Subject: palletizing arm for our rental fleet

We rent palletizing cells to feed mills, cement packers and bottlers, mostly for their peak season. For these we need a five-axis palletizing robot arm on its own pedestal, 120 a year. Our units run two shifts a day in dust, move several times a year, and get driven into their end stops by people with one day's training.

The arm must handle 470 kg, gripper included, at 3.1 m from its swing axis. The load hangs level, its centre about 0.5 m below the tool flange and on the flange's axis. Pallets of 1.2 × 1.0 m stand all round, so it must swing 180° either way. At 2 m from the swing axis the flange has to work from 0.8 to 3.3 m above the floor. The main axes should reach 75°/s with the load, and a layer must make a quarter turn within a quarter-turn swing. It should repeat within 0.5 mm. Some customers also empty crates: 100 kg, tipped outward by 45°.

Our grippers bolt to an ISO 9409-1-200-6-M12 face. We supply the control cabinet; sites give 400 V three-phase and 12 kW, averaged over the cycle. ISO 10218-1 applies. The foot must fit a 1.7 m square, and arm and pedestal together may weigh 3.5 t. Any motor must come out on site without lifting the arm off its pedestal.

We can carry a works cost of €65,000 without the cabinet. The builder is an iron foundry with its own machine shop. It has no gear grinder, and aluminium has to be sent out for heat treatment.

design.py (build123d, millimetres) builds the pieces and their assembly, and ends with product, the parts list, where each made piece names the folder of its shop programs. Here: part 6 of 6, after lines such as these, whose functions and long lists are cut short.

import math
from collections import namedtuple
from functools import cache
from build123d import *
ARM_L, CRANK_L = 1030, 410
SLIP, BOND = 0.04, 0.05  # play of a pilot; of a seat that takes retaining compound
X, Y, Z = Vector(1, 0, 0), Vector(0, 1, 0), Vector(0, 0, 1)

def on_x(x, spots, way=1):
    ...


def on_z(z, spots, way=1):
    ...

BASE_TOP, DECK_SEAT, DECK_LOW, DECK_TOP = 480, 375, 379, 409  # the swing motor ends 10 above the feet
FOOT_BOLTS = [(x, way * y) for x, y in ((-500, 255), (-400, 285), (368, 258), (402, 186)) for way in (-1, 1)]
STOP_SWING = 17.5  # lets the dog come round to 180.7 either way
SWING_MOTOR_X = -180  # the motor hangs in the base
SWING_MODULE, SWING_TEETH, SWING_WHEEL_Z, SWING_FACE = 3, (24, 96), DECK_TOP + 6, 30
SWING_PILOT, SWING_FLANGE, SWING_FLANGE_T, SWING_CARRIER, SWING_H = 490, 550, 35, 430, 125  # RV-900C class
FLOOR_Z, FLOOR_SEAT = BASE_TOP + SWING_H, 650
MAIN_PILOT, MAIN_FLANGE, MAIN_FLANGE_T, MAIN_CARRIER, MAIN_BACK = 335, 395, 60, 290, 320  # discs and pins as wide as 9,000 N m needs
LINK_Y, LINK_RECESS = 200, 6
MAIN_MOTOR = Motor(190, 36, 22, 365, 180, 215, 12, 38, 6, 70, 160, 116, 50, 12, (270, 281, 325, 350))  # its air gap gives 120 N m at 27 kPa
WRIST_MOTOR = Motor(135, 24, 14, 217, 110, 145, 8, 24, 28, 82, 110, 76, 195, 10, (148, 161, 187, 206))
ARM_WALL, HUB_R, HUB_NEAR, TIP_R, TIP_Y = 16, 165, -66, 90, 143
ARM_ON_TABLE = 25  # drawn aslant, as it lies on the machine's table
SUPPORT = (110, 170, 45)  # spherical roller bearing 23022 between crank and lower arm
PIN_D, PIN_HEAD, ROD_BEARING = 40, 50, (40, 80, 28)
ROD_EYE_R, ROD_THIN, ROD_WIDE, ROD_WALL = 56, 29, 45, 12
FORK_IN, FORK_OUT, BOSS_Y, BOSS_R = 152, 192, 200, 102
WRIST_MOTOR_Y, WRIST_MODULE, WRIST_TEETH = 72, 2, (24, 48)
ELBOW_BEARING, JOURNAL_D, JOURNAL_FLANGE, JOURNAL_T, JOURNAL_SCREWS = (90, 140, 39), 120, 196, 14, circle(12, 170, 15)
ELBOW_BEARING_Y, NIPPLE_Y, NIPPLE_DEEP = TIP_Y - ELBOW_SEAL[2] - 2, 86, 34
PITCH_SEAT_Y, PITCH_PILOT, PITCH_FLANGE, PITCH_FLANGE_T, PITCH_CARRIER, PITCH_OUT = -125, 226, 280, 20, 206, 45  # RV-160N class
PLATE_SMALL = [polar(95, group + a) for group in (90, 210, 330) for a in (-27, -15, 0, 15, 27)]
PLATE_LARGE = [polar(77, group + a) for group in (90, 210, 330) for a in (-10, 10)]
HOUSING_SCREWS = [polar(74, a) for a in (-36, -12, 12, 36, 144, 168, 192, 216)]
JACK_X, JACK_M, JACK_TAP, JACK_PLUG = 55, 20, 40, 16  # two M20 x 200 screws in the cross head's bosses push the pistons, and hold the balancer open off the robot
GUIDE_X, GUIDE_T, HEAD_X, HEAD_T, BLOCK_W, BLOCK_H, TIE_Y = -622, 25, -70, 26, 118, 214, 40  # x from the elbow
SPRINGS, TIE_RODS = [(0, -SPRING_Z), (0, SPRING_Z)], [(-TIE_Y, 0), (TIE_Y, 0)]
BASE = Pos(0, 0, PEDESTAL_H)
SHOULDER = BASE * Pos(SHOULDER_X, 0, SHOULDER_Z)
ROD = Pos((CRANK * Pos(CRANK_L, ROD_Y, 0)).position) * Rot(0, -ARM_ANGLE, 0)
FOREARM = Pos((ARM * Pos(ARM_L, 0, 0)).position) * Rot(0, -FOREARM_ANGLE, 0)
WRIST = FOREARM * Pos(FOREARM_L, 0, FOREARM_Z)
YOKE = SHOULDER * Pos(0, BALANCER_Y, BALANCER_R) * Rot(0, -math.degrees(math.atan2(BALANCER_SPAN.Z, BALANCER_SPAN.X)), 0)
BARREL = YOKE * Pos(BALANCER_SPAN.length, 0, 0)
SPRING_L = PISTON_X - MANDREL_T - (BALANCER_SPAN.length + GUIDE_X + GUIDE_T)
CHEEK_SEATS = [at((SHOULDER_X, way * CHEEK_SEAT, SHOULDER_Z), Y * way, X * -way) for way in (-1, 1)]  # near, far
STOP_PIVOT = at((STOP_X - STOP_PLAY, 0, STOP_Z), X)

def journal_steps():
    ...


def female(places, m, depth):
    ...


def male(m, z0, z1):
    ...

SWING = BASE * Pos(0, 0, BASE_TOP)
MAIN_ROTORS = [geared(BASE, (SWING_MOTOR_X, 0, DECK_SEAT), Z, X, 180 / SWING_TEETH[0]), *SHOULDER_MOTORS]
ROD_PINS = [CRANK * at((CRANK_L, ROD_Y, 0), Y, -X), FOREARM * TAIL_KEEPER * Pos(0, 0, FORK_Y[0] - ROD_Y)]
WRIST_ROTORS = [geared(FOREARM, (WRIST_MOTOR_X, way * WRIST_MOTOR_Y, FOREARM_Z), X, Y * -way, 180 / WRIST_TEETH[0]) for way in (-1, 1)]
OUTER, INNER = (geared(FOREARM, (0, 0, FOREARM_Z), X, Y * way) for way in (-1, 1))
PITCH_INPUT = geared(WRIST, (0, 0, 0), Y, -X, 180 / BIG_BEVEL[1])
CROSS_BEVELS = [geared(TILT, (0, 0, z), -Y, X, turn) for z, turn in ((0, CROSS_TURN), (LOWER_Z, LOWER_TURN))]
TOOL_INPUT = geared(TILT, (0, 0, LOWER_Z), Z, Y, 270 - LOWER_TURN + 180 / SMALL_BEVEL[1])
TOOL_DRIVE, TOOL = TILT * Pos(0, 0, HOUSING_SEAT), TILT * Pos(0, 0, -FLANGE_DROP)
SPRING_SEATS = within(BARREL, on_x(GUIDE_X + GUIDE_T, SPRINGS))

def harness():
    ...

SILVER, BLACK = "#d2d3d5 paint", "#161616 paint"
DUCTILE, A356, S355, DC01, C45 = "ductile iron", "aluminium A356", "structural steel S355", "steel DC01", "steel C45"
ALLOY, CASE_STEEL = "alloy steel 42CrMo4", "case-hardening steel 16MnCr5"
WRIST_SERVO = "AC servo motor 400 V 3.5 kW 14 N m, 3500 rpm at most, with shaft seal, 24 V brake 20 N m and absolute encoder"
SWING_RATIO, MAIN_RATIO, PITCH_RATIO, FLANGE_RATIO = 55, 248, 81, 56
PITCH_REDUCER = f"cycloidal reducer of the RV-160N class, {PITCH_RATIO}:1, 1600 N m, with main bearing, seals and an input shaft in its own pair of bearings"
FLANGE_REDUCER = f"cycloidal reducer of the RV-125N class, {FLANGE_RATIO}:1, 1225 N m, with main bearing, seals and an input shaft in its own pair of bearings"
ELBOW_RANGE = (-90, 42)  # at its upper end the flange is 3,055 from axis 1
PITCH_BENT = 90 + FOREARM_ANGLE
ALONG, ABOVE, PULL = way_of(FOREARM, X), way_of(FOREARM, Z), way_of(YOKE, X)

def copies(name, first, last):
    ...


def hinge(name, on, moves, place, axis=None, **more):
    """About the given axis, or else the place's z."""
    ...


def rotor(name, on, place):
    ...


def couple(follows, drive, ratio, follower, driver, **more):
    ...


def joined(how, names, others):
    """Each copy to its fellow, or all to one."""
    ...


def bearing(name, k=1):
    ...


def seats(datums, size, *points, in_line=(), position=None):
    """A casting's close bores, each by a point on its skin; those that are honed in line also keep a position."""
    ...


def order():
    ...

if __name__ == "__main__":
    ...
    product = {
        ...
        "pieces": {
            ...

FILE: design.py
            "Rod buffer": {"bought": "buffer block 150x50x36, polyurethane rubber on a steel plate", "finish": "black rubber", "grams": 540},
            "Rod buffer screw": {"bought": "ISO4762 M8x20", "finish": "zinc steel"},
            "Near weight": {"folder": "near_weight", "material": S355, "finish": SILVER},
            "Far weight": {"folder": "far_weight", "material": "cast iron", "finish": SILVER},
            "Weight screw": {"bought": "ISO4762 M16x200", "finish": "zinc steel"},
            "Rod bearing inner ring": {"bought": "sealed spherical roller bearing BS2-2208-2RS 40x80x28", "finish": "steel", "grams": 200},
            "Rod bearing outer ring": {"bought": "sealed spherical roller bearing BS2-2208-2RS 40x80x28", "finish": "steel", "grams": 370},
            "Rod pin": {"folder": "rod_pin", "material": ALLOY, "finish": "steel"},
            "Pin sleeve": {"folder": "pin_sleeve", "material": ALLOY, "finish": "steel"},
            "Pin keeper": {"folder": "pin_keeper", "material": S355, "finish": SILVER},
            "Keeper screw with thread lock": {"bought": "ISO7380 M8x16", "finish": "blackened steel"},
            "Elbow housing": {"folder": "elbow_housing", "material": DUCTILE, "finish": SILVER},
            "Grease plug": {"bought": "screw plug M10 with sealing ring", "finish": "zinc steel", "grams": 9, "threads": male(10, 0, -10)},
            "Elbow buffer": {"bought": "buffer block 60x80x46, polyurethane rubber on a steel plate", "finish": "black rubber", "grams": 442},
            "Elbow buffer screw": {"bought": "ISO4762 M6x16", "finish": "zinc steel"},
            "Elbow bearing inner ring": {"bought": "tapered roller bearing 33018 90x140x39", "finish": "steel", "grams": 770},
            "Elbow bearing outer ring": {"bought": "tapered roller bearing 33018 90x140x39", "finish": "steel", "grams": 1430},
            "Elbow shim": {"bought": "shim ring DIN 988 90x110x1, chosen for the preload", "finish": "steel"},
            "Elbow seal": {"bought": "shaft seal DIN 3760 AS 110x140x12", "finish": "black rubber", "grams": 115, "material": "rubber FKM"},
            "Elbow inner seal": {"bought": "shaft seal DIN 3760 A 90x120x12", "finish": "black rubber", "grams": 95, "material": "rubber FKM"},
            "Elbow spacer": {"folder": "elbow_spacer", "material": S355, "finish": "steel"},
            "Near journal": {"folder": "near_journal", "material": ALLOY, "finish": SILVER, "threads": female(on_z(journal_steps()[0][1], [(0, 0)], -1), 24, 48)},
            "Far journal": {"folder": "far_journal", "material": ALLOY, "finish": SILVER},
            "Journal screw": {"bought": "ISO4762 M10x35", "finish": "zinc steel"},
            "Elbow tie rod": {"bought": "ROD M24x315", "finish": "steel"},
            "Tie washer": {"bought": "ISO7089 M24", "finish": "steel"},
            "Tie nut": {"bought": "ISO4032 M24", "finish": "steel"},
            "Elbow cap": {"folder": "elbow_cap", "material": "aluminium 6061-T6", "finish": "aluminium"},
            "Forearm": {"folder": "forearm", "material": A356, "finish": SILVER},
            "Forearm lid": {"folder": "forearm_lid", "material": "PA12", "finish": "light grey plastic"},
            "Forearm lid screw": {"bought": "ISO7380 M5x12", "finish": "blackened steel"},
            "Forearm dowel": {"bought": "ISO2338 12x30", "finish": "steel"},
            "Forearm diamond pin": {"bought": "diamond dowel pin 12 x 30, hardened and ground", "finish": "steel"},
            "Forearm screw": {"bought": "ISO4762 M16x65", "finish": "zinc steel"},
            "Motor plate": {"folder": "motor_plate", "material": "aluminium 6061-T6", "finish": SILVER},
            "Motor plate dowel": {"bought": "ISO2338 8x24", "finish": "steel"},
            "Motor plate diamond pin": {"bought": "diamond dowel pin 8 x 24, hardened and ground", "finish": "steel"},
            "Motor plate screw": {"bought": "ISO4762 M8x40", "finish": "zinc steel"},
            "Wrist motor housing": {"bought": WRIST_SERVO, "finish": BLACK, "grams": 3600},
            "Wrist motor stator": {"bought": WRIST_SERVO, "finish": "copper", "grams": 4000},
            "Wrist motor brake": {"bought": WRIST_SERVO, "finish": "steel", "grams": 1400},
            "Wrist motor encoder": {"bought": WRIST_SERVO, "finish": "aluminium", "grams": 250},
            "Wrist motor rotor": {"bought": WRIST_SERVO, "finish": "steel", "grams": 3400, "threads": female(on_z(WRIST_MOTOR.reach, [(0, 0)]), 10, 26)},
            "Wrist motor O-ring": {"bought": "ORING 104x3", "finish": "black rubber", "material": "rubber NBR"},
            "Wrist motor screw": {"bought": "ISO4762 M8x25", "finish": "zinc steel"},
            "Wrist pinion": {"folder": "wrist_pinion", "material": CASE_STEEL, "finish": "steel"},
            "Pinion washer": {"bought": "heavy washer DIN 6340 M10, hardened", "finish": "steel"},
            "Pinion screw with thread lock": {"bought": "ISO4762 M10x25", "finish": "zinc steel"},
            "Outer tube": {"folder": "outer_tube", "material": S355, "finish": "steel"},
            "Outer rear end": {"folder": "outer_rear_end", "material": CASE_STEEL, "finish": "steel"},
            "Outer front end": {"folder": "outer_front_end", "material": CASE_STEEL, "finish": "steel"},
            "Outer wheel": {"folder": "outer_wheel", "material": CASE_STEEL, "finish": "steel"},
            "Outer wheel key": {"bought": "parallel key DIN 6885 A 8x7x25", "finish": "steel"},
            "Outer bevel key": {"bought": "parallel key DIN 6885 A 8x7x22", "finish": "steel"},
            "Outer bevel gear": {"bought": "mitre gear module 3, 28 teeth, case-hardened, bore 46", "finish": "steel"},
            "Outer rear bearing inner ring": {"bought": "ball bearing 6011-2RS 55x90x18", "finish": "steel", "grams": 136},
            "Outer rear bearing outer ring": {"bought": "ball bearing 6011-2RS 55x90x18", "finish": "steel", "grams": 254},
            "Outer front bearing inner ring": {"bought": "ball bearing 6010-2RS 50x80x16", "finish": "steel", "grams": 91},
            "Outer front bearing outer ring": {"bought": "ball bearing 6010-2RS 50x80x16", "finish": "steel", "grams": 169},
            "Outer bevel shim": {"bought": "shim rings DIN 988 63x80, a pack of 1 mm, chosen for the backlash", "finish": "steel"},
            "Outer front seal": {"bought": "shaft seal DIN 3760 A 58x72x8", "finish": "black rubber", "grams": 22, "material": "rubber FKM"},
            "Outer rear seal": {"bought": "shaft seal DIN 3760 A 55x80x8", "finish": "black rubber", "grams": 38, "material": "rubber FKM"},
            "Inner rear seal": {"bought": "shaft seal G 35x42x4", "finish": "black rubber", "grams": 3, "material": "rubber FKM"},
            "Inner front seal": {"bought": "shaft seal G 22x28x4", "finish": "black rubber", "grams": 2, "material": "rubber FKM"},
            "Inner tube": {"folder": "inner_tube", "material": S355, "finish": "steel"},
            "Inner rear end": {"folder": "inner_rear_end", "material": CASE_STEEL, "finish": "steel"},
            "Inner front end": {"folder": "inner_front_end", "material": CASE_STEEL, "finish": "steel"},
            "Inner wheel": {"folder": "inner_wheel", "material": CASE_STEEL, "finish": "steel"},
            "Inner wheel key": {"bought": "parallel key DIN 6885 A 8x7x16", "finish": "steel"},
            "Inner bevel key": {"bought": "parallel key DIN 6885 A 5x5x18", "finish": "steel"},
            "Inner rear bearing inner ring": {"bought": "BEARING 6004", "finish": "steel"},
            "Inner rear bearing outer ring": {"bought": "BEARING 6004", "finish": "steel"},
            "Inner front bearing inner ring": {"bought": "needle roller bearing NKI 20/20 20x32x20", "finish": "steel", "grams": 18},
            "Inner front bearing outer ring": {"bought": "needle roller bearing NKI 20/20 20x32x20", "finish": "steel", "grams": 43},
            "Inner thrust bearing inner ring": {"bought": "double-row angular ball bearing 3804-2RS 20x32x10", "finish": "steel", "grams": 8},
            "Inner thrust bearing outer ring": {"bought": "double-row angular ball bearing 3804-2RS 20x32x10", "finish": "steel", "grams": 15},
            "Inner spacer": {"folder": "inner_spacer", "material": S355, "finish": "steel"},
            "Bevel shim": {"bought": "shim rings DIN 988 20x28, a pack of 4 mm, chosen for the backlash", "finish": "steel"},
            "Small bevel gear": {"bought": "mitre gear module 2.5, 20 teeth, case-hardened, bore 16", "finish": "steel"},
            "Small bevel shim": {"bought": "shim rings DIN 988 16x22, a pack of 1 mm, chosen for the backlash", "finish": "steel"},
            "Harness clamp": {"folder": "harness_clamp", "material": "PA12", "finish": "light grey plastic"},
            "Clamp bar": {"folder": "clamp_bar", "material": "PA12", "finish": "light grey plastic"},
            "Clamp cap": {"folder": "clamp_cap", "material": "PA12", "finish": "light grey plastic"},
            "Clamp nut": {"bought": "ISO4032 M5", "finish": "zinc steel"},
            "Clamp cap washer": {"bought": "ISO7089 M5", "finish": "zinc steel"},
            "Clamp cap screw": {"bought": "ISO4762 M5x60", "finish": "zinc steel"},
            "Clamp washer": {"bought": "large washer ISO 7093 M8", "finish": "zinc steel"},
            "Clamp screw with thread lock": {"bought": "ISO4762 M8x30", "finish": "zinc steel"},
            "Service bracket": {"folder": "service_bracket", "material": DC01, "finish": SILVER},
            "Service screw": {"bought": "ISO7380 M6x12", "finish": "blackened steel"},
            "Service plug": {"bought": "round panel connector, 19 poles, M24 shank", "finish": "black plastic", "grams": 180, "threads": male(24, 0, -28)},
            "Service gland": {"bought": "cable gland for the round connector, M24, for a lead of 16", "finish": "steel", "grams": 70, "threads": female(on_z(-17, [(0, 0)]), 24, 13)},
            "Service nut": {"bought": "ISO4035 M24", "finish": "zinc steel"},
            "Air union": {"bought": "bulkhead union for 14 mm air hose, M12 shank", "finish": "zinc steel", "grams": 45, "threads": male(12, 0, -26)},
            "Air nut": {"bought": "ISO4032 M12", "finish": "zinc steel"},
            "Pinion sleeve": {"folder": "pinion_sleeve", "material": C45, "finish": "steel"},
            "Sleeve screw": {"bought": "ISO4762 M6x30", "finish": "zinc steel"},
            "Collar pin": {"bought": "diamond dowel pin 10 x 30, hardened and ground", "finish": "steel"},
            "Wrist body": {"folder": "wrist_body", "material": DUCTILE, "finish": SILVER},
            "Collar washer": {"bought": "ISO7089 M12", "finish": "zinc steel"},
            "Collar screw": {"bought": "ISO4762 M12x55", "finish": "zinc steel"},
            "Wrist buffer": {"bought": "buffer block 56x44x20, polyurethane rubber on a steel plate", "finish": "black rubber", "grams": 99},
            "Wrist buffer screw": {"bought": "ISO4762 M5x12", "finish": "zinc steel"},
            "Pitch reducer case": {"bought": PITCH_REDUCER, "finish": "steel", "grams": 8000},
            "Pitch reducer carrier": {"bought": PITCH_REDUCER, "finish": "steel", "grams": 17000, "threads": female(on_z(PITCH_OUT, PLATE_SMALL), 8, 20) + female(on_z(PITCH_OUT, PLATE_LARGE), 10, 22)},
            "Pitch reducer input": {"bought": PITCH_REDUCER, "finish": "steel", "grams": 950},
            "Pitch O-ring": {"bought": "ORING 220x4", "finish": "black rubber", "material": "rubber NBR"},
            "Pitch case screw": {"bought": "ISO4762 M10x25", "finish": "zinc steel"},
            "Pitch bevel gear": {"bought": "mitre gear module 3, 28 teeth, case-hardened, bore 25", "finish": "steel"},
            "Pitch bevel shim": {"bought": "shim rings DIN 988 25x35, a pack of 1 mm, chosen for the backlash", "finish": "steel"},
            "Pitch bevel key": {"bought": "parallel key DIN 6885 A 8x7x28", "finish": "steel"},
            "Flange bevel key": {"bought": "parallel key DIN 6885 A 5x5x18", "finish": "steel"},
            "Side plate": {"folder": "side_plate", "material": DUCTILE, "finish": SILVER},
            "Small carrier screw": {"bought": "ISO4762 M8x35", "finish": "zinc steel"},
            "Large carrier screw": {"bought": "ISO4762 M10x35", "finish": "zinc steel"},
            "Side plate screw": {"bought": "ISO4762 M12x40", "finish": "zinc steel"},
            "Side plate dowel": {"bought": "hardened dowel pin ISO 8735 16 x 50, with a puller thread", "finish": "blackened steel"},
            "Wrist oil plug": {"bought": "screw plug M10 with sealing ring", "finish": "blackened steel", "grams": 9, "threads": male(10, 0, -10)},
            "Flange housing": {"folder": "flange_housing", "material": DUCTILE, "finish": SILVER},
            "Gear case": {"folder": "gear_case", "material": A356, "finish": SILVER},
            "Gear case seal": {"bought": "shaft seal DIN 3760 AS 90x110x10", "finish": "black rubber", "grams": 55, "material": "rubber FKM"},
            "Gear case washer": {"bought": "small washer ISO 7092 M10, 300 HV", "finish": "zinc steel"},
            "Gear case screw": {"bought": "ISO4762 M10x35", "finish": "zinc steel"},
            "Pitch bearing inner ring": {"bought": "ball bearing 6015-2RS 75x115x20", "finish": "steel", "grams": 224},
            "Pitch bearing outer ring": {"bought": "ball bearing 6015-2RS 75x115x20", "finish": "steel", "grams": 416},
            "Cross shaft": {"folder": "cross_shaft", "material": ALLOY, "finish": "steel"},
            "Cross bearing inner ring": {"bought": "BEARING 6004", "finish": "steel"},
            "Cross bearing outer ring": {"bought": "BEARING 6004", "finish": "steel"},
            "Wave washer": {"bought": "wave spring washer for a bearing of 42, 3.5 high when free, 150 N at 2", "finish": "blackened steel", "grams": 2},
            "Cross bevel key": {"bought": "parallel key DIN 6885 A 5x5x18", "finish": "steel"},
            "Cross spur key": {"bought": "parallel key DIN 6885 A 6x6x20", "finish": "steel"},
            "Bearing retainer": {"folder": "bearing_retainer", "material": S355, "finish": "steel"},
            "Retainer screw": {"bought": "ISO4762 M5x12", "finish": "zinc steel"},
            "Wrist spur": {"folder": "wrist_spur", "material": CASE_STEEL, "finish": "steel"},
            "Gear cover": {"folder": "gear_cover", "material": "aluminium 5052-H32", "finish": SILVER},
            "Gear cover screw": {"bought": "ISO4762 M5x12", "finish": "zinc steel"},
            "Flange reducer carrier": {"bought": FLANGE_REDUCER, "finish": "steel", "grams": 8500, "threads": female(on_z(0, HOUSING_SCREWS), 12, 24)},
            "Flange reducer case": {"bought": FLANGE_REDUCER, "finish": "blackened steel", "grams": 8000},
            "Flange reducer input": {"bought": FLANGE_REDUCER, "finish": "steel", "grams": 550},
            "Housing screw": {"bought": "ISO4762 M12x40", "finish": "zinc steel"},
            "Tool flange": {"folder": "tool_flange", "material": C45, "finish": "blackened steel"},
            "Tool flange screw": {"bought": "ISO4762 M8x30", "finish": "zinc steel"},
            "Yoke": {"folder": "yoke", "material": DUCTILE, "finish": SILVER},
            "Spring rod": {"folder": "spring_rod", "material": "hardened shaft steel", "finish": "chrome"},
            "Cross pin": {"bought": "ISO2338 10x40", "finish": "blackened steel"},
            "Piston": {"folder": "piston", "material": C45, "finish": "steel"},
            "Spring mandrel": {"folder": "spring_mandrel", "material": "PA12", "finish": "light grey plastic"},
            "Piston screw with thread lock": {"bought": "ISO4762 M16x45", "finish": "zinc steel"},
            "Guide block": {"folder": "guide_block", "material": "aluminium 7075-T6", "finish": "aluminium"},
            "Rod bush": {"bought": "wrapped plain bush 1 x 1 1/8 x 3/4 inch, steel with an acetal lining that has grease pockets", "finish": "bronze", "grams": 17},
            "Rod wiper": {"bought": "rod wiper 1 x 1 3/8 x 3/16 inch, in a steel case", "finish": "black rubber", "grams": 6, "material": "rubber NBR"},
            "Spring liner": {"folder": "spring_liner", "material": "acetal (POM)", "finish": "light grey plastic"},
            "Jack plug": {"bought": "socket set screw ISO 4026 M20 x 16", "finish": "zinc steel", "grams": 26, "threads": male(JACK_M, 0, -JACK_PLUG)},
            "Outer spring": {"folder": "outer_spring", "material": "spring steel", "finish": "blackened steel"},
            "Inner spring": {"folder": "inner_spring", "material": "spring steel", "finish": "blackened steel"},
            "Spring tube": {"folder": "spring_tube", "material": S355, "finish": "steel"},
            "Cross head": {"folder": "cross_head", "material": DUCTILE, "finish": SILVER, "threads": female(on_x(HEAD_X - HEAD_T, TIE_RODS, -1), 12, 18)},
            "Barrel tie rod": {"bought": "ROD M12x560", "finish": "steel"},
            "Barrel nut": {"bought": "ISO4032 M12", "finish": "steel"},
            "Balancer bearing inner ring": {"bought": "spherical plain bearing GE40-UK-2RS 40x62x28, PTFE-lined", "finish": "steel", "grams": 170},
            "Balancer bearing outer ring": {"bought": "spherical plain bearing GE40-UK-2RS 40x62x28, PTFE-lined", "finish": "steel", "grams": 150},
            "Cover mouth": {"folder": "cover_mouth", "material": "acetal (POM)", "finish": "light grey plastic"},
            "Balancer cover": {"folder": "balancer_cover", "material": DC01, "finish": SILVER},
            "Cover screw": {"bought": "ISO7380 M5x10", "finish": "blackened steel"},
            "Mouth screw": {"bought": "ISO7380 M5x12", "finish": "blackened steel"},
        },
        "bodies": {
            "ground": ["Floor ring-1"],
            "stop lever": ["Stop lever-1"],
            "column": ["Far trough side-1", "Near trough side-1", *copies("Trough standoff", 1, 2), *copies("Trough standoff screw", 1, 4), *copies("Trough screw", 1, 2), "Clip nut-1",
                "Upright flat clip-1", "Clip screw-3", "Swing reducer carrier-1", "Main motor housing-2", "Main motor housing-3", "Main motor stator-2",
                "Main motor stator-3", "Main motor brake-2", "Main motor brake-3", "Main motor encoder-2", "Main motor encoder-3", "Main motor O-ring-2",
                "Main motor O-ring-3", *copies("Main motor screw", 5, 8), *copies("Main motor screw", 9, 12), "Pin cap-1", *copies("Cap screw with thread lock", 1, 2),
                "Column-1", "Tube seal-1", "Vent plug-1", *copies("Cheek grommet", 1, 2), *copies("Swing carrier screw", 1, 18), "Stop dog-1", "Dog dowel-1",
                *copies("Dog screw", 1, 2), "Zero block dowel-1", "Zero block diamond pin-1", "Zero block-1", *copies("Zero block screw", 1, 2), "Zero plug-1", *copies("Sight plug", 1, 2), "Name plate-1", *copies("Name plate screw", 1, 2),
                *copies("Lead bracket", 1, 4), *copies("Bracket screw", 1, 4), "Near hood-1", "Far hood-1", *copies("Hood screw", 1, 4), *copies("Arm buffer", 1, 3),
                *copies("Arm buffer screw", 1, 6), *copies("Main reducer case", 1, 2), *copies("Cheek O-ring", 1, 2), *copies("Flange O-ring", 1, 2),
                *copies("Motor flange", 1, 2), *copies("Ring screw", 1, 56), *copies("Flange oil plug", 1, 4), *copies("Cowl standoff", 1, 8),
                *copies("Motor cowl", 1, 2), *copies("Motor fan", 1, 2), *copies("Fan screw", 1, 8), *copies("Cowl screw", 1, 8), "Balancer pin-1",
                "Balancer bearing inner ring-1"],
            "lower arm": ["Flat clip-1", "Harness clip-1", *copies("Clip screw", 4, 5), "Main reducer carrier-2", *copies("Carrier screw", 16, 30), "Lower arm-1", "Crank buffer-1",
                *copies("Crank buffer screw", 1, 2), "Support bearing outer ring-1", *copies("Elbow bearing outer ring", 1, 2), *copies("Elbow seal", 1, 2),
                *copies("Elbow inner seal", 1, 2), *copies("Grease nipple", 1, 2), *copies("Arm grommet", 1, 2), "Arm lid-1", *copies("Arm lid screw", 1, 6)],
            "swing input": ["Swing reducer input-1", "Swing wheel-1", *copies("Swing wheel screw", 1, 6)],
            "swing rotor": ["Main motor rotor-1", "Swing pinion-1", "End washer-1", "End screw with thread lock-1"],
            "crank rotor": ["Main motor rotor-2", "Main reducer input-1"],
            "shoulder rotor": ["Main motor rotor-3", "Main reducer input-2"],
            "forearm": ["End washer-2", "End screw with thread lock-2", *copies("Rod bearing inner ring", 3, 4), "Rod pin-2", "Pin sleeve-2", "Pin keeper-2",
                *copies("Keeper screw with thread lock", 4, 6), "Elbow housing-1", "Elbow buffer-1", *copies("Elbow buffer screw", 1, 2),
                *copies("Elbow bearing inner ring", 1, 2), *copies("Elbow shim", 1, 2), "Near journal-1", "Far journal-1", *copies("Journal screw", 1, 24),
                "Elbow tie rod-1", "Tie washer-1", "Tie nut-1", "Elbow cap-1", "Forearm-1", "Forearm lid-1", *copies("Forearm lid screw", 1, 4), "Service gland-1",
                "Forearm dowel-1", "Forearm diamond pin-1", *copies("Forearm screw", 1, 8),
                "Motor plate-1", "Motor plate dowel-1", "Motor plate diamond pin-1", *copies("Motor plate screw", 1, 7), *copies("Wrist motor housing", 1, 2),
                *copies("Wrist motor stator", 1, 2), *copies("Wrist motor brake", 1, 2), *copies("Wrist motor encoder", 1, 2), *copies("Wrist motor O-ring", 1, 2),
                *copies("Wrist motor screw", 1, 8), "Outer rear bearing outer ring-1", "Outer front bearing outer ring-1", "Inner rear bearing outer ring-1",
                "Clamp bar-1", "Clamp cap-1", *copies("Clamp nut", 1, 2), *copies("Clamp cap washer", 1, 2), *copies("Clamp cap screw", 1, 2),
                "Harness clamp-1", *copies("Clamp washer", 1, 2), *copies("Clamp screw with thread lock", 1, 2), "Service bracket-1", *copies("Service screw", 1, 4),
                "Service plug-1", "Service nut-1", "Air union-2", "Air nut-2", "Pinion sleeve-1", "Wrist body-1", *copies("Collar screw", 1, 12),
                *copies("Wrist buffer", 1, 2), *copies("Wrist buffer screw", 1, 4), "Pitch reducer case-1", "Pitch O-ring-1", *copies("Pitch case screw", 1, 16),
                "Pitch bearing inner ring-1", *copies("Cross bearing outer ring", 1, 2), "Bearing retainer-1", *copies("Retainer screw", 1, 3),
                "Balancer bearing inner ring-2", "Elbow spacer-1", *copies("Collar washer", 1, 12), "Collar pin-1", *copies("Sleeve screw", 1, 4),
                "Outer rear seal-1", "Outer front seal-1", "Outer bevel shim-1", *copies("Grease plug", 1, 3), "Wave washer-1", "Earth stud-2", "Earth nut-2"],
            "crank": ["Main reducer carrier-1", *copies("Carrier screw", 1, 15), "Crank-1", "Zero stud-1", "Zero stud screw-1", "Support bearing inner ring-1",
                *copies("Rod bearing inner ring", 1, 2), "Rod pin-1", "Pin sleeve-1", "Pin keeper-1", *copies("Keeper screw with thread lock", 1, 3)],
            "rod": ["Rod-1", "Rod buffer-1", *copies("Rod buffer screw", 1, 2), "Near weight-1", "Far weight-1", *copies("Weight screw", 1, 2),
                *copies("Rod bearing outer ring", 1, 4)],
            "pitch rotor": ["Wrist motor rotor-1", "Wrist pinion-1", "Pinion washer-1", "Pinion screw with thread lock-1"],
            "flange rotor": ["Wrist motor rotor-2", "Wrist pinion-2", "Pinion washer-2", "Pinion screw with thread lock-2"],
            "outer shaft": ["Outer tube-1", "Outer rear end-1", "Outer front end-1", "Outer wheel-1", "Outer wheel key-1", "Outer bevel key-1", "Outer bevel gear-1",
                "Outer rear bearing inner ring-1", "Outer front bearing inner ring-1", "Inner front bearing outer ring-1", "Inner thrust bearing outer ring-1", "Inner rear seal-1",
                "Inner front seal-1"],
            "inner shaft": ["Inner tube-1", "Inner rear end-1", "Inner front end-1", "Inner wheel-1", "Inner wheel key-1", "Inner bevel key-1", "Inner rear bearing inner ring-1",
                "Inner front bearing inner ring-1", "Inner thrust bearing inner ring-1", "Inner spacer-1", "Bevel shim-1", "Small bevel gear-1"],
            "cross shaft": ["Small bevel gear-2", "Small bevel shim-1", "Cross shaft-1", *copies("Cross bearing inner ring", 1, 2), "Cross bevel key-1", "Cross spur key-1", "Wrist spur-1"],
            "lower shaft": ["Small bevel gear-3", "Small bevel shim-2", "Cross shaft-2", *copies("Cross bearing inner ring", 3, 4), "Cross bevel key-2", "Cross spur key-2", "Wrist spur-2"],
            "flange input": ["Small bevel gear-4", "Small bevel shim-3", "Flange bevel key-1", "Flange reducer input-1"],
            "wrist": ["Pitch reducer carrier-1", "Side plate-1", *copies("Small carrier screw", 1, 15), *copies("Large carrier screw", 1, 6),
                *copies("Side plate screw", 1, 5), *copies("Side plate dowel", 1, 2), "Wrist oil plug-1", "Flange housing-1", "Gear case-1",
                *copies("Gear case washer", 1, 4), *copies("Gear case screw", 1, 4), "Pitch bearing outer ring-1", *copies("Cross bearing outer ring", 3, 4), "Bearing retainer-2",
                *copies("Retainer screw", 4, 6), "Gear cover-1", *copies("Gear cover screw", 1, 8), "Flange reducer carrier-1", *copies("Housing screw", 1, 8),
                *copies("Grease plug", 4, 7), "Gear case seal-1", "Wave washer-2"],
            "pitch input": ["Pitch reducer input-1", "Pitch bevel gear-1", "Pitch bevel shim-1", "Pitch bevel key-1"],
            "flange": ["Flange reducer case-1", "Tool flange-1", *copies("Tool flange screw", 1, 18)],
            "yoke": ["Yoke-1", *copies("Spring rod", 1, 2), *copies("Cross pin", 1, 2), *copies("Piston", 1, 2), *copies("Piston screw with thread lock", 1, 2),
                *copies("Spring mandrel", 1, 2), "Balancer bearing outer ring-1"],
            "barrel": [*copies("Rod wiper", 1, 2), *copies("Spring liner", 1, 2), *copies("Jack plug", 1, 2), *copies("Grease nipple", 3, 4),
                "Guide block-1", *copies("Rod bush", 1, 2), *copies("Outer spring", 1, 2), *copies("Inner spring", 1, 2), *copies("Spring tube", 1, 2), "Cross head-1",
                *copies("Barrel tie rod", 1, 2), *copies("Barrel nut", 1, 2), "Balancer bearing outer ring-2", "Cover mouth-1", *copies("Balancer cover", 1, 2),
                *copies("Cover screw", 1, 8), *copies("Mouth screw", 1, 4)],
        },
        # Screws are of grade 12.9 (button heads, countersunk heads and feet 10.9). Every screw and nut takes medium thread lock, which also seals those that open into a gear room,
        # and every face that closes a gear room takes liquid gasket; the rooms are filled to four fifths with semi-fluid grease, each through its plugs. None of these is drawn
        # On aluminium, screws stand on washers of 300 HV and take less than their grade allows: M8 25, M10 48, M12 85 and M16 200 N m, under 200 MPa on the seat; on iron they take their grade's full torque
        "joins": [
            *joined("weld", ["Hatch shell-1", "Pedestal shell-1", *copies("Pedestal rib", 1, 4)], ["Floor ring-1"]), *joined("weld", ["Hatch shell-1", "Pedestal shell-1", *copies("Pedestal rib", 1, 4)], ["Pedestal top-1"]),
            *joined("weld", copies("Pedestal rib", 1, 4), ["Hatch shell-1"] * 2 + ["Pedestal shell-1"] * 2), ["Hatch shell-1", "Pedestal shell-1", "weld"],
            *joined("weld", ["Outer rear end-1", "Outer front end-1"], ["Outer tube-1"]), *joined("weld", ["Inner rear end-1", "Inner front end-1"], ["Inner tube-1"]),
            *joined("press", copies("Board standoff", 1, 4), ["Connector plate-1"]), ["Balancer pin-1", "Motor flange-1", "press"], ["Elbow cap-1", "Far journal-1", "press"],
            *joined("press", ["Tube seal-1", *copies("Cheek grommet", 1, 2)], ["Column-1"]), *joined("press", copies("Tube bush", 1, 2), ["Cable tube-1"]),
            *joined("press", [*copies("Arm grommet", 1, 2), *copies("Elbow seal", 1, 2), *copies("Elbow inner seal", 1, 2)], ["Lower arm-1"]),
            *joined("press", ["Outer rear seal-1", "Outer front seal-1", "Inner rear seal-1", "Inner front seal-1", "Gear case seal-1"], ["Elbow housing-1", "Pinion sleeve-1", "Outer rear end-1", "Outer front end-1", "Gear case-1"]),
            *joined("press", bearing("Support"), ["Crank-1", "Lower arm-1"]),
            *joined("press", bearing("Elbow", 1), ["Near journal-1", "Lower arm-1"]), *joined("press", bearing("Elbow", 2), ["Far journal-1", "Lower arm-1"]),
            # The wrist's outer rings slide into their seats; those of a cross shaft stand between a wave washer and the retainer
            ["Pitch bearing inner ring-1", "Wrist body-1", "press"],
            *joined("press", copies("Cross bearing inner ring", 1, 2), ["Cross shaft-1"]), *joined("press", copies("Cross bearing inner ring", 3, 4), ["Cross shaft-2"]),
            # Both drive shafts are located at the wrist; their rear bearings float in their seats, as the aluminium forearm grows more than they do
            *joined("press", ["Outer rear bearing inner ring-1", "Outer front bearing inner ring-1"], ["Outer rear end-1", "Outer front end-1"]),
            *joined("press", ["Inner rear bearing inner ring-1", "Inner front bearing inner ring-1"], ["Inner rear end-1", "Inner front end-1"]), ["Inner thrust bearing inner ring-1", "Inner front end-1", "press"],
            # Retaining compound holds the outer rings that have one shoulder only, and the gears on their keyed seats
            *joined("glue", ["Inner front bearing outer ring-1", "Inner thrust bearing outer ring-1"], ["Outer front end-1"]), ["Outer front bearing outer ring-1", "Pinion sleeve-1", "glue"],
            *joined("glue", copies("Rod bearing outer ring", 1, 4), ["Rod-1"]), *joined("glue", copies("Balancer bearing outer ring", 1, 2), ["Yoke-1", "Cross head-1"]),
            *joined("glue", ["Outer wheel-1", "Outer bevel gear-1", "Inner wheel-1", "Pitch bevel gear-1"], ["Outer rear end-1", "Outer front end-1", "Inner rear end-1", "Pitch reducer input-1"]),
            *joined("glue", copies("Small bevel gear", 1, 4), ["Inner front end-1", *copies("Cross shaft", 1, 2), "Flange reducer input-1"]), *joined("glue", copies("Wrist spur", 1, 2), copies("Cross shaft", 1, 2)),
            *joined("press", ["Forearm dowel-1", "Forearm diamond pin-1", "Motor plate dowel-1", "Motor plate diamond pin-1"], ["Elbow housing-1"]),
            *joined("press", copies("Side plate dowel", 1, 2), ["Flange housing-1"]), *joined("press", copies("Side plate dowel", 1, 2), ["Side plate-1"]), ["Collar pin-1", "Forearm-1", "press"],
            *joined("press", ["Foot dowel-1", "Foot diamond pin-1"], ["Pedestal top-1"]), *joined("press", ["Dog dowel-1", "Zero block dowel-1", "Zero block diamond pin-1"], ["Column-1"]),
            *joined("press", copies("Cross pin", 1, 2), ["Yoke-1"]), *joined("press", [*copies("Rod bush", 1, 2), *copies("Rod wiper", 1, 2)], ["Guide block-1"]),
        ],

        "joints": [
            hinge("swing", "ground", "column", SWING, range=[-180, 180]),
            # Axes 2 and 3 limit each other: the controller, and behind it the buffers, keep crank less shoulder within the elbow's range, so that the
            # parallelogram never folds flat. The flange stays level throughout. Each range is given whole, as if the two were free of each other
            hinge("shoulder", "column", "lower arm", SHOULDER, -Y, range=[0, 137], after={"crank": ELBOW_RANGE[1]}),
            hinge("crank", "column", "crank", SHOULDER, -Y, range=[-72, 88], after={"shoulder": 34}),
            hinge("elbow", "lower arm", "forearm", FOREARM, -Y, range=list(ELBOW_RANGE)),
            hinge("rod", "crank", "rod", ROD, -Y, range=[-ELBOW_RANGE[1], -ELBOW_RANGE[0]]),
            hinge("pitch", "forearm", "wrist", WRIST, -Y, range=[PITCH_BENT - 120, PITCH_BENT + 120]),
            hinge("flange", "wrist", "flange", TOOL, range=[-2700, 2700]),
            hinge("stop lever", "ground", "stop lever", BASE * STOP_PIVOT, range=[0, 2 * STOP_SWING]),
            hinge("yoke", "column", "yoke", YOKE, -Y, range=[0, 155]),
            {"name": "barrel", "type": "slide", "on": "yoke", "moves": "barrel", "at": list((BARREL * Pos(GUIDE_X, 0, 0)).position), "axis": list(PULL), "range": [-165, 0]},
            rotor("swing input", "ground", SWING), rotor("swing rotor", "ground", MAIN_ROTORS[0]),
            hinge("crank rotor", "column", "crank rotor", MAIN_ROTORS[1], -Y), hinge("shoulder rotor", "column", "shoulder rotor", MAIN_ROTORS[2], -Y),
            rotor("pitch input", "forearm", PITCH_INPUT), rotor("outer shaft", "forearm", OUTER), rotor("pitch rotor", "forearm", WRIST_ROTORS[0]),
            rotor("flange input", "wrist", TOOL_INPUT), rotor("lower shaft", "wrist", CROSS_BEVELS[1]), rotor("cross shaft", "wrist", CROSS_BEVELS[0]),
            rotor("inner shaft", "forearm", INNER), rotor("flange rotor", "forearm", WRIST_ROTORS[1]),
        ],
        "loops": [{"between": ["rod", "forearm"], "at": list(ROD_PINS[1].position), "axis": list(Y)}, {"between": ["barrel", "forearm"], "at": list(BARREL.position), "axis": list(Y)}],
        "couples": [
            couple("swing input", "swing", -SWING_RATIO, "Swing reducer input-1", "Swing reducer carrier-1", unit=True),
            couple("swing rotor", "swing input", -SWING_TEETH[1] / SWING_TEETH[0], "Swing pinion-1", "Swing wheel-1"),
            couple("crank rotor", "crank", MAIN_RATIO, "Main reducer input-1", "Main reducer carrier-1", unit=True),
            couple("shoulder rotor", "shoulder", MAIN_RATIO, "Main reducer input-2", "Main reducer carrier-2", unit=True),
            couple("pitch input", "pitch", -PITCH_RATIO, "Pitch reducer input-1", "Pitch reducer carrier-1", unit=True),
            couple("outer shaft", "pitch input", -1, "Outer bevel gear-1", "Pitch bevel gear-1"),
            couple("pitch rotor", "outer shaft", -WRIST_TEETH[1] / WRIST_TEETH[0], "Wrist pinion-1", "Outer wheel-1"),
            couple("flange input", "flange", -FLANGE_RATIO, "Flange reducer input-1", "Flange reducer case-1", unit=True),
            couple("lower shaft", "flange input", -1, "Small bevel gear-3", "Small bevel gear-4"),
            couple("cross shaft", "lower shaft", -1, "Wrist spur-1", "Wrist spur-2"),
            # This pair crosses the pitch axis, so the inner shaft also turns with the pitch, one to one, and the controller makes up for it; a couple has one drive
            couple("inner shaft", "cross shaft", -1, "Small bevel gear-1", "Small bevel gear-2"),
            couple("flange rotor", "inner shaft", -WRIST_TEETH[1] / WRIST_TEETH[0], "Wrist pinion-2", "Inner wheel-1"),
        ],
        "followers": [{"joint": "stop lever", "between": ["Stop lever-1", "Stop dog-1"], "pushed": True}],
        "stops": [{"joint": "stop lever", "at": turn, "between": ["Stop lever-1", f"Stop buffer-{k}"]} for k, turn in ((2, 0), (1, 2 * STOP_SWING))],
        "springs": [{"copy": f"{which} spring-{k}", "from": ["barrel", list(place.position)], "to": ["yoke", list((place * Pos(0, 0, SPRING_L)).position)]}
                    for which in ("Outer", "Inner") for k, place in enumerate(SPRING_SEATS, 1)],
        # With 470 kg the crank holds up to 8,960 N m (forearm level), which is 45 N m at its motor through 248:1 at 80%, and the shoulder up to 10,200 less the balancer's 2,400.
        # The motor's 120 N m would give 23,800; its drive holds it to the 22,500 that the reducer allows, and on the swing to 17,500. At 85 degrees a second it turns 3,513 rpm
        "drives": [
            {"joint": "swing", "by": ["Main motor stator-1", "Main motor rotor-1"], "rated": 7000, "peak": 17500, "speed": 85, "brake": True},
            *({"joint": joint, "by": [f"Main motor stator-{k}", f"Main motor rotor-{k}"], "rated": 9000, "peak": 22500, "speed": 85, "brake": True} for k, joint in ((2, "crank"), (3, "shoulder"))),
            {"joint": "pitch", "by": ["Wrist motor stator-1", "Wrist motor rotor-1"], "rated": 1600, "peak": 4000, "speed": 110, "brake": True},
            {"joint": "flange", "by": ["Wrist motor stator-2", "Wrist motor rotor-2"], "rated": 1200, "peak": 2400, "speed": 180, "brake": True, "with": "pitch"},
        ],
        "tools": [{"on": "Tool flange-1", "at": list(TOOL.position), "payload_kg": 470}],
        # Rails, all from the control cabinet, which holds the five drives, the brake outputs and the two-channel stop circuit (it cuts torque and drops the brakes):
        #   400 V three-phase, 28 A rated and 62 A peak: swing, crank and shoulder motors, each by a 4 x 4 mm2 cable (14) from the power socket
        #   400 V three-phase, 7 A rated and 18 A peak: pitch and flange motors, each by a 4 x 2.5 mm2 cable (12) from the power socket
        #   24 V, 1.5 A each: the five brakes, by a shielded pair in their motor's cable, from the cabinet's brake outputs
        #   24 V, 2 A: signal socket to the signal board (10), fused there; the two cowl fans, 0.5 A each, by a pair (5) from the board
        #   5 V, 0.5 A, made on the board: the five encoders, each by a shielded cable (8); their data pairs run on to the drives through the signal socket
        #   24 V, 4 A and field bus for the gripper: signal socket to the service plug (16); air at 6 bar beside it (14)
        #   earth: power socket to the stud on the connector plate (8), a core in every motor cable, and a bond (5) from the tail to the stud beside the service plug
        # The last of the cables is the flat woven sleeve (64 wide, 18 thick) in which the six wrist leads lie side by side at the shoulder
        "cables": harness(),
        "order": order(),
        "show": [
            {"move": {"shoulder": 70, "crank": 40, "pitch": -40}, "seconds": 1.2},
            {"move": {"swing": -90, "flange": 90}, "seconds": 1.4},
            {"move": {"shoulder": 30, "crank": 15, "pitch": -15}, "seconds": 0.8},
            {"move": {"shoulder": 70, "crank": 40, "pitch": -40}, "seconds": 0.8},
            {"move": {"swing": 0, "flange": 0}, "seconds": 1.4},
            {"move": {"shoulder": 0, "crank": 0, "pitch": 0}, "seconds": 1.2},
        ],
        "tolerances": {
            "Base": seats([(FOOT_BOLTS[0][0] + 25, FOOT_BOLTS[0][1], 0)], "H8", (SWING_PILOT / 2, 0, BASE_TOP - 10), (SWING_MOTOR_X + MAIN_MOTOR.pilot / 2, 0, DECK_SEAT + 3)),
            "Column": seats([(CHEEK_SEATS[1] * Pos(MAIN_FLANGE / 2 - 3, 0, 0)).position, (CHEEK_SEATS[1] * Pos(MAIN_PILOT / 2, 0, -25)).position], "H8",
                            (SWING_CARRIER / 2, 0, FLOOR_Z - LINK_RECESS / 2), in_line=[(cheek * Pos(MAIN_PILOT / 2, 0, -25)).position for cheek in CHEEK_SEATS], position=0.05),
            "Elbow housing": seats([(BOSS_R - 4, -BOSS_Y, 0), (JOURNAL_D / 2, 20 - BOSS_Y, 0)], "H7", in_line=[(JOURNAL_D / 2, way * (BOSS_Y - 20), 0) for way in (-1, 1)], position=0.03),
            "Lower arm": seats([(MAIN_CARRIER / 2 - 8, LINK_Y - LINK_RECESS, 0)], [-0.046, 0], (SUPPORT[1] / 2, HUB_NEAR + SUPPORT[2] / 2, 0),
                               *((Rot(0, -ARM_ON_TABLE, 0) * Pos(ARM_L, way * (ELBOW_BEARING_Y - 15), ELBOW_BEARING[1] / 2)).position for way in (-1, 1))),
            "Rod": seats([(0, -ROD_THIN - 3, ROD_BEARING[1] / 2 + 5)], "H8", *((x, 0, (ROD_BEARING[1] + BOND) / 2) for x in (0, ARM_L))),
            "together": [["Side plate", "Flange housing"]],
        },
        "stands": False,
        "mounted": ["Floor ring-1"],
        "spec": {"grams": 3055000, "volts": 400, "watts": 12000, "mates": [["Tool flange-1", "PCD 200"]]},  # the robot's 2,290 kg, and 765 kg for the pedestal by estimate
    }
